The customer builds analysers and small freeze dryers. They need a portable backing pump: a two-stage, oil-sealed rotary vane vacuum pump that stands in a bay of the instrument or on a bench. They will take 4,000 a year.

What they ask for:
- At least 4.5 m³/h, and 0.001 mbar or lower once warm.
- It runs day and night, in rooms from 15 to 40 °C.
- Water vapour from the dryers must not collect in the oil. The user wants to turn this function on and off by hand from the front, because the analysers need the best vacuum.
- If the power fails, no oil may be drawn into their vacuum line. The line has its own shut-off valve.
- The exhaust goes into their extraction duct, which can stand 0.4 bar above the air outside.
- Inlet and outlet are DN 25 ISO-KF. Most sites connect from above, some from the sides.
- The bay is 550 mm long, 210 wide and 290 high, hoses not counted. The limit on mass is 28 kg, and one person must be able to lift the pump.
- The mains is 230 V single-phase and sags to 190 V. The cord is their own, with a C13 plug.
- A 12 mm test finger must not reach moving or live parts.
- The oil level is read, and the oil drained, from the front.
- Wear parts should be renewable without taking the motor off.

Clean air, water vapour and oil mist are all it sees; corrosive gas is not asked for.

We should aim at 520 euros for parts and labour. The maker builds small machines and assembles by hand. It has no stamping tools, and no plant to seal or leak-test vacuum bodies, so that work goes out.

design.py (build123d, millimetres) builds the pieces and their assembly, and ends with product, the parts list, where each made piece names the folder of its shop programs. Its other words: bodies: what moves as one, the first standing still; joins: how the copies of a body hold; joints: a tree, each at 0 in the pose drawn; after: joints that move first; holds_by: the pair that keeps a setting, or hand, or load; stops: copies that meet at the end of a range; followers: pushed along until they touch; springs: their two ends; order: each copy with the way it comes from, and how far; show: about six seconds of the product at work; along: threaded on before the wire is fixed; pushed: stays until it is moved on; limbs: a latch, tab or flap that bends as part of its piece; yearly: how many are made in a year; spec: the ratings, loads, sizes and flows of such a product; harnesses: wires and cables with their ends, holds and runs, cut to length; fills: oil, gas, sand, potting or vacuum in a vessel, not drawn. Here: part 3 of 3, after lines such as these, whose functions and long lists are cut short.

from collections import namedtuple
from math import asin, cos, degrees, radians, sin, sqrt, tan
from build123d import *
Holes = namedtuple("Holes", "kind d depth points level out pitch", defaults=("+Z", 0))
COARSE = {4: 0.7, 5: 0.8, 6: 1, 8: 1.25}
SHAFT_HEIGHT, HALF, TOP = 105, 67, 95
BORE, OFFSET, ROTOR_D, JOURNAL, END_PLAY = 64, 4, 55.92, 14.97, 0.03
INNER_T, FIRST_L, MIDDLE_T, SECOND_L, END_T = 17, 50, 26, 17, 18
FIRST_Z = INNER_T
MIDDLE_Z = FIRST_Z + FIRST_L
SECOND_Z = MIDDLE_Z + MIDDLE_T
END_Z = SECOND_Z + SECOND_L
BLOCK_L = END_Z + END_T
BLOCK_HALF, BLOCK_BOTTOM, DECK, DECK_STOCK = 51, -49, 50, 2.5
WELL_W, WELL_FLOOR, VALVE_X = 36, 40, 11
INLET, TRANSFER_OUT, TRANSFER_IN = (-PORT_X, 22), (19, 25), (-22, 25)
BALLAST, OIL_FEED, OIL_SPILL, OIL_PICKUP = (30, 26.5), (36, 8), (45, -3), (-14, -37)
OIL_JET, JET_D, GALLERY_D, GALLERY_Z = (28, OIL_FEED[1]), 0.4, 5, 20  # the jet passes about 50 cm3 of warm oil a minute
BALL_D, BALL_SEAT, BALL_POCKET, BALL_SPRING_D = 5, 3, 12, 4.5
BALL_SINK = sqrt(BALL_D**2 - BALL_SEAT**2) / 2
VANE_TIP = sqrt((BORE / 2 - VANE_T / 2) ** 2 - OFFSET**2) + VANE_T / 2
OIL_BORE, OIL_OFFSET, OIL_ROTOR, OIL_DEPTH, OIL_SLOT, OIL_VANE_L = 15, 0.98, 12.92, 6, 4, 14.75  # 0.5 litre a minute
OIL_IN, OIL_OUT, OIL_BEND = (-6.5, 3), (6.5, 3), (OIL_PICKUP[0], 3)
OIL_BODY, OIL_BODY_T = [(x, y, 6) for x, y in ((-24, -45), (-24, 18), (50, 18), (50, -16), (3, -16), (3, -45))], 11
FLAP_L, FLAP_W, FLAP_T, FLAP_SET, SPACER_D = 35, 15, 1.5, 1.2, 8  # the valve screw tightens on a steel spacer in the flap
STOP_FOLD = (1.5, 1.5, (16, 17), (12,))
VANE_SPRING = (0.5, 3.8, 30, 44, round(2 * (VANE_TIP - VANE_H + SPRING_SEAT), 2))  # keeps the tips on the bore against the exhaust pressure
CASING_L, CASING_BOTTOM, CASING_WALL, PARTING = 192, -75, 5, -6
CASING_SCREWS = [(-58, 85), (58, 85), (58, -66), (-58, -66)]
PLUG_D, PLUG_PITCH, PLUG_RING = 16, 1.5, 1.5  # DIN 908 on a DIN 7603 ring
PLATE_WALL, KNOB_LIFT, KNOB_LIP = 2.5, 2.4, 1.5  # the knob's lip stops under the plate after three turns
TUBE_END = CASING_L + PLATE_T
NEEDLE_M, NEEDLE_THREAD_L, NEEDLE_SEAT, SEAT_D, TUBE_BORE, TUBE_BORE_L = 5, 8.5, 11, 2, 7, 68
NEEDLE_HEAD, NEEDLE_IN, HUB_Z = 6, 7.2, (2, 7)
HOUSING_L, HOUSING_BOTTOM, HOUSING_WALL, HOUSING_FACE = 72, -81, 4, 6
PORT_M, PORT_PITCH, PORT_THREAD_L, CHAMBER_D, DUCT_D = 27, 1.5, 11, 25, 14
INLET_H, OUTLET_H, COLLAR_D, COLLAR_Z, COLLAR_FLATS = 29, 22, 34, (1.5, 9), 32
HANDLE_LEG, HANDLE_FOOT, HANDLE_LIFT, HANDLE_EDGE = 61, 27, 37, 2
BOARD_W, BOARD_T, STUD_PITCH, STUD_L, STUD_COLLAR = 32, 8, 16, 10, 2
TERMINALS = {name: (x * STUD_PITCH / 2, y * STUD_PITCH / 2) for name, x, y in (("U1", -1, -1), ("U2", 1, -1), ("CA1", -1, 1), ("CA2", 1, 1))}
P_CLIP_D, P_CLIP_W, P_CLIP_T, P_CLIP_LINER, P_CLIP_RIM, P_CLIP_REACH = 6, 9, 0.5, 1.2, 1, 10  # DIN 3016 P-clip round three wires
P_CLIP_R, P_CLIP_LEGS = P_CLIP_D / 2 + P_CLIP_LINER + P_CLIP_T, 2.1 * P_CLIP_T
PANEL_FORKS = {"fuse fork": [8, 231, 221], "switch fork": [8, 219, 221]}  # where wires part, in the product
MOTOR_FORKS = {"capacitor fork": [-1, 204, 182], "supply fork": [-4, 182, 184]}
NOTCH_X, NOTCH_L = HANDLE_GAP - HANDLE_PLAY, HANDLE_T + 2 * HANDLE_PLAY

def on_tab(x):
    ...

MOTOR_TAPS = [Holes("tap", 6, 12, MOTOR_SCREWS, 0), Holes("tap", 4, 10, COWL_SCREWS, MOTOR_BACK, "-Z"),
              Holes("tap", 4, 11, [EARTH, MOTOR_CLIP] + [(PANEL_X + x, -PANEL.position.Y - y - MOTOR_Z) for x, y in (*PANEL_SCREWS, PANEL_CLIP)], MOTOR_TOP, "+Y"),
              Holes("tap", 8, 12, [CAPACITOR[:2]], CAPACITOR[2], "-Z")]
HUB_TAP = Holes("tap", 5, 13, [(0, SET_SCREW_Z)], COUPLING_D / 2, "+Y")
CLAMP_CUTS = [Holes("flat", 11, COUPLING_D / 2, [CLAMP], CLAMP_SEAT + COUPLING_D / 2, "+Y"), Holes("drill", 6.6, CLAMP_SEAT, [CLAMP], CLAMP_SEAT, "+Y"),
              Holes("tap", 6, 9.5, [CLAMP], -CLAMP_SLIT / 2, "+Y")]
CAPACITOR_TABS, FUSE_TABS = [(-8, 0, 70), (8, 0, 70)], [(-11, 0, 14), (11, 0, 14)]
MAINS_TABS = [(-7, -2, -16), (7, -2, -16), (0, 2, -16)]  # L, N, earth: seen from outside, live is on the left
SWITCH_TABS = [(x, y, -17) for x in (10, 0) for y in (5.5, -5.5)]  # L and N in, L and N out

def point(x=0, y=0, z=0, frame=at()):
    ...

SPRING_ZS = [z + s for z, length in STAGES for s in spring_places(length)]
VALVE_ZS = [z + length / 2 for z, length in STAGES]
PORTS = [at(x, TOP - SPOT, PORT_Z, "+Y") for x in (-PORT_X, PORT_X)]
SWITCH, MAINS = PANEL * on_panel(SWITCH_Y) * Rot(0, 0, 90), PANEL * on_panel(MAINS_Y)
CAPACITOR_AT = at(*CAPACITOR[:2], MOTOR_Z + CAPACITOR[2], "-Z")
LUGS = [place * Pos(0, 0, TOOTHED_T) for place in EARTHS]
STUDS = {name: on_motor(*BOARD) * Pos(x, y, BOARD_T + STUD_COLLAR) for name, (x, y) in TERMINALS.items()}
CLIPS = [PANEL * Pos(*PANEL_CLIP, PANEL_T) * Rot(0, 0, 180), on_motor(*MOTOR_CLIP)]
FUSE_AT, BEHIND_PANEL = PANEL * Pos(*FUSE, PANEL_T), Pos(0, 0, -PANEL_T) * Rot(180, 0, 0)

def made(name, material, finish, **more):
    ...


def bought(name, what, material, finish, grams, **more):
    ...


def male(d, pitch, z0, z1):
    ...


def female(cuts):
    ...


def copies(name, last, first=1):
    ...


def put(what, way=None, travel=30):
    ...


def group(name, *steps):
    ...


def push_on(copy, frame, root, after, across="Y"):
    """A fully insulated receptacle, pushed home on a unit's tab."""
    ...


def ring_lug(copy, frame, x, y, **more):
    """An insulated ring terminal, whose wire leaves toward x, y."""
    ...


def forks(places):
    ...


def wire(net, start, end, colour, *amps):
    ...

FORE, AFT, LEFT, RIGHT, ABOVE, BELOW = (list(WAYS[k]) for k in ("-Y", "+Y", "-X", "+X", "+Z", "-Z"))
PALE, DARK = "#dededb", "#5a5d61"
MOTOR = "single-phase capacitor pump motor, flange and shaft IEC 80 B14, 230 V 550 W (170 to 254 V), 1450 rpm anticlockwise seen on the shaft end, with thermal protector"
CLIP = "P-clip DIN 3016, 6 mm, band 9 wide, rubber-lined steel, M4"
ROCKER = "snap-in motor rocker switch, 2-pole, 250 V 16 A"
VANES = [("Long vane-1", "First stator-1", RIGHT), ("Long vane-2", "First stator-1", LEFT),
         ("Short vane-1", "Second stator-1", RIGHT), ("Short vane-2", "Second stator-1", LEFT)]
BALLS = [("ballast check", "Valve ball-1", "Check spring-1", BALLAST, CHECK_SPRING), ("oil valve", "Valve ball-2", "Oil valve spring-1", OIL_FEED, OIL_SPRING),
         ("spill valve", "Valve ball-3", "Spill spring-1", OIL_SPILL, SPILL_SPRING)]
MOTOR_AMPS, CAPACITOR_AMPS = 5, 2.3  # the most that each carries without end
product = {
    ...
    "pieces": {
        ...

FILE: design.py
        **made("Sight glass", "PSU", "clear"),
        **made("Glass frame", "galvanised steel DX51D", "zinc steel"),
        **made("Front cover", "PBT-GF30", f"{PALE} plastic"),
        **made("Ballast plate", "PA6-GF30", f"{PALE} plastic"),
        **made("Ballast knob", "PA6", f"{PALE} plastic"),
        **made("Ballast tube", "stainless steel 303", "stainless steel", threads=female([Holes("tap", NEEDLE_M, NEEDLE_THREAD_L, [(0, 0)], 0)])),
        **made("Ballast needle", "brass C360", "brass", threads=male(NEEDLE_M, COARSE[NEEDLE_M], -NEEDLE_IN, 0.5)),
        **made("Inlet port", "stainless steel 304", "stainless steel", threads=male(PORT_M, PORT_PITCH, -3, -PORT_THREAD_L)),
        **made("Outlet port", "stainless steel 304", "stainless steel", threads=male(PORT_M, PORT_PITCH, -3, -PORT_THREAD_L)),
        **made("Side plug", "stainless steel 304", "stainless steel", threads=male(PORT_M, PORT_PITCH, -3, -PORT_THREAD_L)),
        **made("Inlet screen", "stainless steel 304", "stainless steel"),
        **made("Handle", "PA6-GF30", "#4e5155 plastic"),
        **made("Coupling fan", "PA6-GF30", "black plastic"),
        **made("Fan cowl", "PC-ABS V0", f"{PALE} plastic"),
        **made("Motor hood", "PC-ABS V0", f"{PALE} plastic"),
        **made("Switch panel", "steel DC01", "zinc steel"),
        **bought("Motor", MOTOR, "aluminium", "#a4a7ad paint", 9380, threads=female(MOTOR_TAPS)),
        **bought("Terminal board", MOTOR, "bakelite", "black plastic", 20,
                 threads=[{"male": True, "d": 4, "pitch": COARSE[4], "from": [x, y, BOARD_T + STUD_COLLAR], "to": [x, y, BOARD_T + STUD_L]} for x, y in TERMINALS.values()]),
        **bought("Motor shaft", MOTOR, "steel C45", "steel", 450),
        **bought("Capacitor", "motor run capacitor 16 uF 450 V, 40 x 70, tags, M8 stud", "PP", "white plastic", 104, threads=male(8, COARSE[8], -10, 0)),
        **bought("Mains inlet", "IEC appliance inlet C14, 10 A, snap-in, 2 mm panel", "PA6", "black plastic", 11),
        **bought("Cord eye", "shouldered eye screw M3 x 4, eye 4, stainless", "stainless steel 304", "stainless steel", 1.2, threads=male(3, 0.5, 0, -4)),
        **bought("Switch", ROCKER, "PA6", "black plastic", 11),
        **bought("Switch rocker", ROCKER, "PA6", "dark grey plastic", 4),
        **bought("Clip band", CLIP, "steel", "zinc steel", 1.6),
        **bought("Clip liner", CLIP, "rubber EPDM", "black rubber", 0.4),
        **bought("Lock washer", "spring lock washer M4, DIN 127 B, 4.1 x 7.6 x 0.9", "spring steel", "zinc steel", 0.19),
        **bought("Fuse holder", "covered chassis fuse holder with fuse 5 x 20, T 6.3 A 250 V, 6.3 mm tabs", "PA6", "black plastic", 7),
        **bought("Motor washer", "toothed lock washer DIN 6797 A 6.4", "spring steel", "zinc steel", 0.35),
        **bought("Toothed washer", "toothed lock washer DIN 6797 A 4.3", "spring steel", "zinc steel", 0.15),
        **bought("Motor hub", "jaw coupling hub, size 19, bore 19, keyed", "steel", "steel", 210, threads=female([HUB_TAP])),
        **bought("Pump hub", "jaw coupling clamping hub, size 19, bore 12, without keyway, M6 clamp screw", "steel", "steel", 230, threads=female(CLAMP_CUTS)),
        **bought("Coupling spider", "jaw coupling spider, size 19, 17 N m", "polyurethane rubber", "red rubber", 10),
        **bought("Stage seal", "rotary shaft seal 15 x 25 x 6, pressure type with short lip, 5 bar, FKM", "rubber FKM", "black rubber", 5),
        **bought("Shaft seal", "rotary shaft seal 15 x 26 x 7, type A, FKM", "rubber FKM", "black rubber", 6),
        **bought("Dowel", "hardened dowel pin 6 m6 x 40, steel, ISO 8734", "hardened steel, 60 HRC", "steel", 8.9),
        **bought("Oil pump dowel", "hardened dowel pin 4 m6 x 12, steel, ISO 8734", "hardened steel, 60 HRC", "steel", 1.2),
        **bought("Dowel sleeve", "hollow dowel 8 x 6.4 x 12, ground steel", "steel", "steel", 1.7),
        **bought("Screen circlip", "bore circlip DIN 472 22 x 1, groove 23 x 1.1, stainless", "stainless spring steel 301", "stainless steel", 1, flexible=True),
        **bought("Tube washer", "shim washer DIN 988 13 x 19 x 1, stainless", "stainless steel 304", "stainless steel", 1.2),
        **bought("Vent plug", "taper screw plug DIN906 M8x1, steel, hexagon socket 4", "mild steel S235", "blackened steel", 2.5, threads=male(8, 1, 0, -8)),
        **bought("Oil strainer", "rimmed gauze filter disc 10 x 2", "stainless steel 304", "stainless steel", 0.6),
        **bought("Strainer washer", "large washer ISO7093 M4, 12 x 1, plain steel", "steel", "steel", 0.8),
        **bought("Valve spacer", "shim washer DIN 988 4 x 8 x 1.2", "steel", "steel", 0.35),
        **bought("Transfer plug", "taper screw plug DIN906 M10x1, steel, hexagon socket 5", "mild steel S235", "blackened steel", 4, threads=male(10, 1, 0, -8)),
        **bought("Oil plug", "screw plug DIN908 M16x1.5, steel, hexagon socket 8", "mild steel S235", "zinc steel", 22, threads=male(PLUG_D, PLUG_PITCH, -2.25, -12)),
        **bought("Plug ring", "flat sealing ring DIN 7603 16 x 20 x 1.5, copper, for M16", "copper, annealed", "copper", 1.4),
        **bought("Foot", "rubber foot 20 x 10, screw hole M4, 9 kg", "rubber", "black rubber", 3.4),
        **bought("Block O-ring", "O-ring 85 x 2, FKM", "rubber FKM", "black rubber", 1.6),
        **bought("Casing O-ring", "O-ring 162 x 2, NBR", "rubber NBR", "black rubber", 2),
        **bought("Port O-ring", "ORING 30x2", "rubber FKM", "black rubber", 0.5),
        **bought("Duct O-ring", "ORING 17x2", "rubber FKM", "black rubber", 0.3),
        **bought("Tube O-ring", "ORING 12x2", "rubber FKM", "black rubber", 0.3),
        **{name: {"bought": what} for name, what in {
            "Base screw": "ISO4762 M6x20", "Foot screw": "ISO4762 M4x10", "Tie screw": "ISO4762 M6x140", "Oil pump screw": "ISO4762 M4x20",
            "Valve screw": "ISO4762 M4x10", "Baffle screw": "ISO4762 M4x8", "Glass screw": "ISO7380 M4x12", "Flange screw": "ISO4762 M6x45",
            "Motor screw": "ISO4762 M6x16", "Clamp screw": "ISO4762 M6x16", "Fan set screw": "ISO4026 M5x12", "Earth screw": "ISO4762 M4x8",
            "Panel screw": "ISO4762 M4x10", "Cowl screw": "ISO4762 M4x10", "Hood screw": "ISO4762 M4x8", "Holder screw": "ISO4762 M3x8",
            "Clinch nut": "CLINCH M4", "Holder nut": "CLINCH M3", "Valve ball": "BALL 5", "Gallery plug": "ISO4026 M6x6"}.items()},
        **{name: {"bought": what, "finish": "zinc steel"} for name, what in {
            "Casing screw": "ISO4762 M6x20", "Casing washer": "ISO7089 M6", "Plate screw": "ISO4762 M4x12",
            "Clip screw": "ISO4762 M4x12", "Clip washer": "ISO7089 M4"}.items()},
        **{name: {"bought": what, "material": "brass", "finish": "brass"} for name, what in {"Terminal nut": "ISO4032 M4", "Terminal washer": "ISO7089 M4"}.items()},
    },
    "bodies": {
        "frame": ["Central housing-1"],
        "shaft": ["First rotor-1", "Second rotor-1", "Motor hub-1", "Pump hub-1", "Coupling spider-1", "Clamp screw-1", "Fan set screw-1",
                  "Coupling fan-1", "Motor shaft-1"],  # three shafts in line, coupled by spider and tongue
        **{f"vane {k + 1}": [v[0]] for k, v in enumerate(VANES)},
        **{name: [ball] for name, ball, *_ in BALLS},
        "oil vane": ["Oil vane-1"], "knob": ["Ballast needle-1", "Ballast knob-1"], "handle": ["Handle-1"], "rocker": ["Switch rocker-1"],
    },
    "joins": [  # set screws, the block's plugs and the screws in the oil also take thread sealant; rubber is drawn unsqueezed, lip seals at their bores' sizes
        ["Shaft seal-1", "Central housing-1", "press"], ["Bush-1", "Inner plate-1", "press"], ["Middle bush-1", "Middle plate-1", "press"],
        ["Bush-2", "End plate-1", "press"], ["Ballast tube-1", "End plate-1", "press"], ["Coupling fan-1", "Motor hub-1", "press"],
        ["Ballast needle-1", "Ballast knob-1", "press"],  # on a knurl, which is drawn plain
        ["Pump hub-1", "First rotor-1", "press"],  # by the hub's clamp screw, at 10 N m
        ["Front cover-1", "Oil casing-1", "snap"], ["Screen circlip-1", "Inlet port-1", "snap"], ["Panel gasket-1", "Switch panel-1", "glue"],
        ["Stage seal-1", "Inner plate-1", "press"], ["Stage seal-2", "End plate-1", "press"],
        ["Mains inlet-1", "Switch panel-1", "snap"], ["Switch-1", "Switch panel-1", "snap"],
        *[[nut, "Switch panel-1", "press"] for nut in (*copies("Clinch nut", 4), "Holder nut-1")],
    ],
    "joints": [
        {"name": "shaft", "type": "hinge", "on": "frame", "moves": "shaft", "at": point(z=INNER_T / 2), "axis": FORE},
        *[{"name": f"vane {k + 1}", "type": "slide", "on": "shaft", "moves": f"vane {k + 1}", "at": point(20 * way[0], 0, VALVE_ZS[k // 2]), "axis": way,
           "range": [round(BORE / 2 - VANE_TIP + e, 2) for e in (-OFFSET - 0.1, OFFSET + 0.1)]} for k, (_, _, way) in enumerate(VANES)],
        {"name": "oil vane", "type": "slide", "on": "shaft", "moves": "oil vane", "at": point(z=BLOCK_L + OIL_DEPTH / 2), "axis": RIGHT, "range": [-1.7, 1.7]},
        *[{"name": name, "type": "slide", "on": "frame", "moves": name, "at": point(*place, END_Z - BALL_SINK), "axis": AFT, "range": [0, 2], "holds_by": "load"}
          for name, _, _, place, _ in BALLS],  # the flow lifts a ball less than 2; only its closed spring would stop it, at 5
        {"name": "ballast", "type": "screw", "on": "frame", "moves": "knob", "at": point(*BALLAST, TUBE_END), "axis": FORE, "pitch": COARSE[NEEDLE_M],
         "range": [0, round(360 * KNOB_LIFT / COARSE[NEEDLE_M])], "holds_by": ["Knob spring-1", "Ballast knob-1"]},
        {"name": "handle", "type": "slide", "on": "frame", "moves": "handle", "at": point(0, TOP, NOTCH_L / 2 - HOUSING_L), "axis": ABOVE,
         "range": [0, HANDLE_LIFT], "holds_by": "hand"},
        {"name": "switch", "type": "hinge", "on": "frame", "moves": "rocker", "at": point(z=1.1, frame=SWITCH), "axis": FORE, "range": [0, 16],
         "holds_by": ["Switch-1", "Switch rocker-1"]},
    ],
    "stops": [
        {"joint": "ballast", "at": 0, "between": ["Ballast needle-1", "Ballast tube-1"]},
        {"joint": "ballast", "at": round(360 * KNOB_LIFT / COARSE[NEEDLE_M]), "between": ["Ballast knob-1", "Ballast plate-1"]},
        *[{"joint": "handle", "at": end, "between": ["Handle-1", "Central housing-1"]} for end in (0, HANDLE_LIFT)],
        *[{"joint": name, "at": 0, "between": [ball, "End plate-1"]} for name, ball, *_ in BALLS],
    ],
    "followers": [
        *[{"joint": f"vane {k + 1}", "between": [copy, stator], "toward": 1} for k, (copy, stator, _) in enumerate(VANES)],
        {"joint": "oil vane", "between": ["Oil vane-1", "Oil pump body-1"], "pushed": True},
    ],
    "limbs": [{"name": name, "of": f"Valve flap-{k + 1}", "box": [[STOP_FOLD[2][0], -FLAP_W, -1], [FLAP_L + 1, FLAP_W, FLAP_T + 1]],
               "at": point(STOP_FOLD[2][0] - FLAP_L / 2, WELL_FLOOR + FLAP_T / 2, VALVE_ZS[k]), "axis": FORE, "range": [0, STOP_FOLD[3][0]]}
              for k, name in enumerate(("relief valve", "exhaust valve"))],  # the flaps bend in a curve up to their stops
    "springs": [
        *[{"copy": f"Vane spring-{k + 1}", "from": [f"vane {k // 2 * 2 + 2}", point(-VANE_SPRING[4] / 2, 0, z)],
           "to": [f"vane {k // 2 * 2 + 1}", point(VANE_SPRING[4] / 2, 0, z)]} for k, z in enumerate(SPRING_ZS)],
        *[{"copy": spring, "from": ["frame", point(*place, END_Z - BALL_POCKET)], "to": [name, point(*place, END_Z - BALL_POCKET + sizes[4])]}
          for name, _, spring, place, sizes in BALLS],
        {"copy": "Knob spring-1", "from": ["frame", point(*BALLAST, CASING_L + 1)], "to": ["knob", point(*BALLAST, TUBE_END + HUB_Z[1])]},
    ],
    # Stranded wire and nylon-insulated crimps for 105 C, one wire in each; the glass-silicone sleeves go on before the crimps.
    # Each earth ring has a screw of its own, over a toothed washer on unpainted metal
    "harnesses": [
        {"name": "Panel leads", "after": "Toothed washer-2",
         "ends": {**{f"inlet {pin}": push_on("Mains inlet-1", MAINS, root, "Earth screw-2") for pin, root in zip(("L", "N", "PE"), MAINS_TABS)},
                  **{f"fuse {pin}": push_on("Fuse holder-1", FUSE_AT, root, "Earth screw-2") for pin, root in zip(("in", "out"), FUSE_TABS)},
                  **{f"switch {pin} in": push_on("Switch-1", SWITCH, root, "Earth screw-2") for pin, root in zip("LN", SWITCH_TABS[:2])},
                  "panel earth": ring_lug("Earth screw-2", LUGS[1], -0.8, -1, after="Earth screw-2")},
         "holds": forks(PANEL_FORKS),
         "runs": [["inlet L", 66, "fuse in"], ["inlet PE", 52, "panel earth"], ["fuse out", 27, "fuse fork"], ["inlet N", 34, "fuse fork"],
                  {"via": ["fuse fork", 12, "switch fork"], "cover": "sleeve"}, ["switch fork", 36, "switch L in"], ["switch fork", 26, "switch N in"]],
         "wires": [wire("L", "inlet L", "fuse in", "brown", MOTOR_AMPS), wire("L fused", "fuse out", "switch L in", "brown", MOTOR_AMPS),
                   wire("N", "inlet N", "switch N in", "blue", MOTOR_AMPS), wire("PE", "inlet PE", "panel earth", "green-yellow")]},
        {"name": "Motor loom", "after": "Toothed washer-1",
         "ends": {**{f"switch {pin} out": push_on("Switch-1", SWITCH, root, "Clip screw-1") for pin, root in zip("LN", SWITCH_TABS[2:])},
                  **{f"capacitor {pin}": push_on("Capacitor-1", CAPACITOR_AT, root, "Clip screw-1", "X") for pin, root in zip("12", CAPACITOR_TABS)},
                  **{name: ring_lug("Terminal board-1", STUDS[name], -0.6 * abs(y), y) for name, (_, y) in TERMINALS.items()},
                  "panel bond": ring_lug("Earth screw-3", LUGS[2], 1, -0.8, after="Earth screw-3"),
                  "motor earth": ring_lug("Earth screw-1", LUGS[0], -1, 0, after="Earth screw-1")},
         "holds": {**{name: {"by": f"Clip liner-{k + 1}", "at": point(-P_CLIP_REACH, 0, P_CLIP_R, CLIPS[k]), "along": FORE}
                      for k, name in enumerate(("panel clip", "motor clip"))}, **forks(MOTOR_FORKS)},
         "runs": [["panel bond", 39, "panel clip", 12, "capacitor fork", 23, "supply fork"],
                  ["capacitor 1", 62, "panel clip"], ["capacitor 2", 76, "panel clip"], ["capacitor fork", 33, "CA1"], ["capacitor fork", 45, "CA2"],
                  ["switch L out", 46, "supply fork"], ["switch N out", 55, "supply fork"],
                  {"via": ["supply fork", 23, "motor clip"], "cover": "sleeve"},  # over the panel's edge
                  ["motor clip", 41, "U1"], ["motor clip", 58, "U2"], ["motor clip", 56, "motor earth"]],
         "wires": [wire("L switched", "switch L out", "U1", "brown", MOTOR_AMPS), wire("N switched", "switch N out", "U2", "blue", MOTOR_AMPS),
                   *[wire(f"CA{k}", f"capacitor {k}", f"CA{k}", "black", CAPACITOR_AMPS) for k in (1, 2)], wire("PE", "panel bond", "motor earth", "green-yellow")]},
    ],
    # Each plate goes back to the mill to have its bush bored, and is washed, before its seals go in.
    # Rotors and stators are measured and paired to leave 0.03 to 0.05 at the top of the bore. Fingers hold the vanes in while a stator goes on,
    # the pump hub's clamp screw is tightened in place through the air inlet, and the front cover rides up over the fins before it catches
    "order": [
        put("Central housing-1"), put(["Shaft seal-1", "Duct O-ring-1", *copies("Dowel", 2)], FORE),
        group("inner plate", put("Inner plate-1"), put("Bush-1", FORE), put(["Stage seal-1", "Block O-ring-1"], FORE)), put("@inner plate", FORE, 40),
        group("first rotor", put("First rotor-1"), put(copies("Vane spring", 2), RIGHT, 60), put("Long vane-1", RIGHT), put("Long vane-2", LEFT)),
        put("@first rotor", FORE, 90), put("First stator-1", FORE, 80), put(copies("Dowel", 4, 3), FORE, 40),
        group("middle plate", put("Middle plate-1"), put("Middle bush-1", FORE), put("Transfer plug-1", LEFT), put("Gallery plug-1", RIGHT),
              put("Vent plug-1", ABOVE), put("Block O-ring-2", AFT), put("Block O-ring-3", FORE)), put("@middle plate", FORE),
        group("second rotor", put("Second rotor-1"), put(copies("Vane spring", 4, 3), RIGHT, 60), put("Short vane-1", RIGHT), put("Short vane-2", LEFT)),
        put("@second rotor", FORE), put("Second stator-1", FORE, 50), put([*copies("Dowel", 6, 5), *[b[2] for b in BALLS]], FORE, 40),
        put(copies("Valve ball", 3), FORE),
        group("end plate", put("End plate-1"), put("Bush-2", AFT), put(["Stage seal-2", "Block O-ring-4"], AFT), put("Ballast tube-1", FORE)),
        put("@end plate", FORE), put(copies("Tie screw", 4), FORE, 150),
        put(["Oil vane-1", *copies("Oil pump dowel", 2)], FORE), put("Oil pump body-1", FORE), put("Oil strainer-1", FORE),
        put("Strainer washer-1", FORE), put(copies("Oil pump screw", 3), FORE),
        put(copies("Valve flap", 2), ABOVE), put(copies("Valve spacer", 2), ABOVE), put(copies("Valve stop", 2), ABOVE), put(copies("Valve screw", 2), ABOVE),
        put("Baffle-1", ABOVE), put(copies("Baffle screw", 2), ABOVE),
        group("pump hub", put("Pump hub-1"), put("Clamp screw-1", ABOVE)), put("@pump hub", AFT, 60), put("Coupling spider-1", AFT), put(["Handle-1", *copies("Dowel sleeve", 2)], AFT),
        group("fan", put("Motor hub-1"), put("Coupling fan-1", AFT)),
        group("motor", put(["Motor-1", "Terminal board-1", "Motor shaft-1"]), put("Motor flange-1", FORE, 50), put(copies("Motor washer", 4), FORE),
              put(copies("Motor screw", 4), FORE), put("@fan", FORE), put("Fan set screw-1", ABOVE, 20)),
        put("@motor", AFT, 40),
        {"put": copies("Flange screw", 2), "path": [[0, 85, 0], [0, 0, 40]]}, {"put": copies("Flange screw", 4, 3), "path": [[0, 46, 0], [0, 0, -30]]},
        group("casing", put("Oil casing-1"), put("Casing O-ring-1", AFT)), put("@casing", FORE, 220),
        *[{"put": [f"{name}-{k + 1}"], "path": [[0, -23, 0], [x / 2, 0, 0]]} for name in ("Casing washer", "Casing screw") for k, (x, _) in enumerate(CASING_SCREWS)],
        put(["Glass gasket-1", "Tube O-ring-1", "Plug ring-1"], FORE), put(["Sight glass-1", "Tube washer-1", "Oil plug-1"], FORE),
        put(["Glass frame-1", "Knob spring-1"], FORE), put(copies("Glass screw", 6), FORE),
        group("knob", put("Ballast knob-1"), put("Ballast needle-1", AFT)), put("@knob", FORE), put("Ballast plate-1", FORE), put(copies("Plate screw", 2), FORE),
        put(["Port O-ring-1", "Port O-ring-2", "Plug ring-2"], ABOVE), put(["Inlet port-1", "Outlet port-1", "Oil plug-2"], ABOVE), put("Inlet screen-1", ABOVE),
        put("Screen circlip-1", ABOVE), put("Port O-ring-3", RIGHT), put("Side plug-1", RIGHT), put("Port O-ring-4", LEFT), put("Side plug-2", LEFT), put("Front cover-1", FORE, 90),

        put("Base-1", BELOW), put([*copies("Base screw", 4), *copies("Foot", 4)], BELOW), put(copies("Foot screw", 4), BELOW),
        group("panel", put("Switch panel-1"), put(copies("Clinch nut", 2), -on_tab(0).z_axis.direction),
              put([*copies("Clinch nut", 4, 3), "Holder nut-1"], BELOW), put("Fuse holder-1", ABOVE), put("Holder screw-1", ABOVE),
              put("Panel gasket-1", MAINS.z_axis.direction), put("Mains inlet-1", MAINS.z_axis.direction, 40),
              put(["Switch-1", "Switch rocker-1"], MAINS.z_axis.direction, 40), put("Toothed washer-2", ABOVE), put("Earth screw-2", ABOVE)),
        put("@panel", AFT, 100), put(copies("Panel screw", 2), ABOVE), {"put": ["Capacitor-1"], "path": [[0, 12, 0], [0, 0, 50]]},
        put(["Toothed washer-1", "Toothed washer-3"], ABOVE), put(["Earth screw-1", "Earth screw-3"], ABOVE),
        *[put(copies(name, 4), ABOVE) for name in ("Terminal washer", "Lock washer", "Terminal nut")],
        *[put([f"Clip band-{k}", f"Clip liner-{k}"], ABOVE) for k in (1, 2)], put(copies("Clip washer", 2), ABOVE), put(copies("Lock washer", 6, 5), ABOVE),
        put(copies("Clip screw", 2), ABOVE), put("Fan cowl-1", AFT, 180), put(copies("Cowl screw", 4), AFT),
        {"put": ["Motor hood-1"], "path": [[0, 5.5, 0], [0, 0, 90]]}, put(copies("Hood screw", 2), on_tab(0).z_axis.direction),
        put(copies("Cord eye", 2), MAINS.z_axis.direction),
    ],
    "show": [{"move": {"switch": 16}, "seconds": 0.4}, {"move": {"shaft": 1080}, "seconds": 3, "steady": True},
             {"move": {"shaft": 1440, "ballast": 720}, "seconds": 1, "steady": True}, {"move": {"switch": 0, "ballast": 0}, "seconds": 0.6},
             {"move": {"handle": HANDLE_LIFT}, "seconds": 0.7}, {"move": {"handle": 0}, "seconds": 0.5}],
    "fills": [{"in": "Oil casing-1", "of": "mineral oil", "litres": 0.85}],
    "spec": {
        "mates": [["Inlet port-1", "KF25 flange", point(z=INLET_H, frame=PORTS[0]), ABOVE], ["Outlet port-1", "KF25 flange", point(z=OUTLET_H, frame=PORTS[1]), ABOVE]],
        "vacuum": ["Inlet port-1", "Inlet screen-1", "Side plug-2", "Central housing-1", "Port O-ring-1", "Port O-ring-4", "Duct O-ring-1", "Inner plate-1",
                   "First stator-1", "First rotor-1", *copies("Long vane", 2), *copies("Vane spring", 2), "Middle plate-1", "Transfer plug-1"],
        "mbar": 0.0005,
        "rpm": 1450, "volts": 230, "watts": 550, "grams": 25000, "range_c": [12, 45], "meets": ["air", "water vapour", "mineral oil"],
        "loads": [{"joint": "shaft", "newton_metres": 3.6}, {"joint": "handle", "newtons": 250}, {"in": "Oil casing-1", "bar": 0.5}],  # the handle carries the pump's weight, and is sized for four times that
        "flows": [
            {"of": "air", "in": point(z=INLET_H - 1, frame=PORTS[0]), "out": point(-26, 14, FIRST_Z + 14)},
            {"of": "air", "in": point(*TRANSFER_OUT, MIDDLE_Z - 5), "out": point(*TRANSFER_IN, SECOND_Z + 5), "bore": 8},
            {"of": "air", "bar": 0.5, "in": point(VALVE_X, WELL_FLOOR - 6, VALVE_ZS[1]), "out": point(z=OUTLET_H - 1, frame=PORTS[1]), "open": {"exhaust valve": 12}},
            {"of": "air", "in": point(BALLAST[0], BALLAST[1] + 4, TUBE_END - 7.6), "out": point(*BALLAST, END_Z + 2), "open": {"ballast": 720}, "shut": {"ballast": 0}},
            {"of": "air", "in": point(*BALLAST, END_Z + 4), "out": point(27.5, 13, END_Z - 1.5), "open": {"ballast check": 2}},
            {"of": "mineral oil", "in": point(*OIL_PICKUP, BLOCK_L + OIL_BODY_T - 1), "out": point(-9, OIL_IN[1], BLOCK_L + 2)},
            {"of": "mineral oil", "bar": 2.6, "in": point(9, OIL_OUT[1], BLOCK_L + 2), "out": point(*OIL_JET, SECOND_Z + 2), "open": {"oil valve": 2}},
            {"of": "mineral oil", "bar": 2.6, "in": point(9, OIL_OUT[1], BLOCK_L + 2), "out": point(BLOCK_HALF - 1, OIL_SPILL[1], END_Z - 3), "open": {"spill valve": 2}},
        ],
    },
}
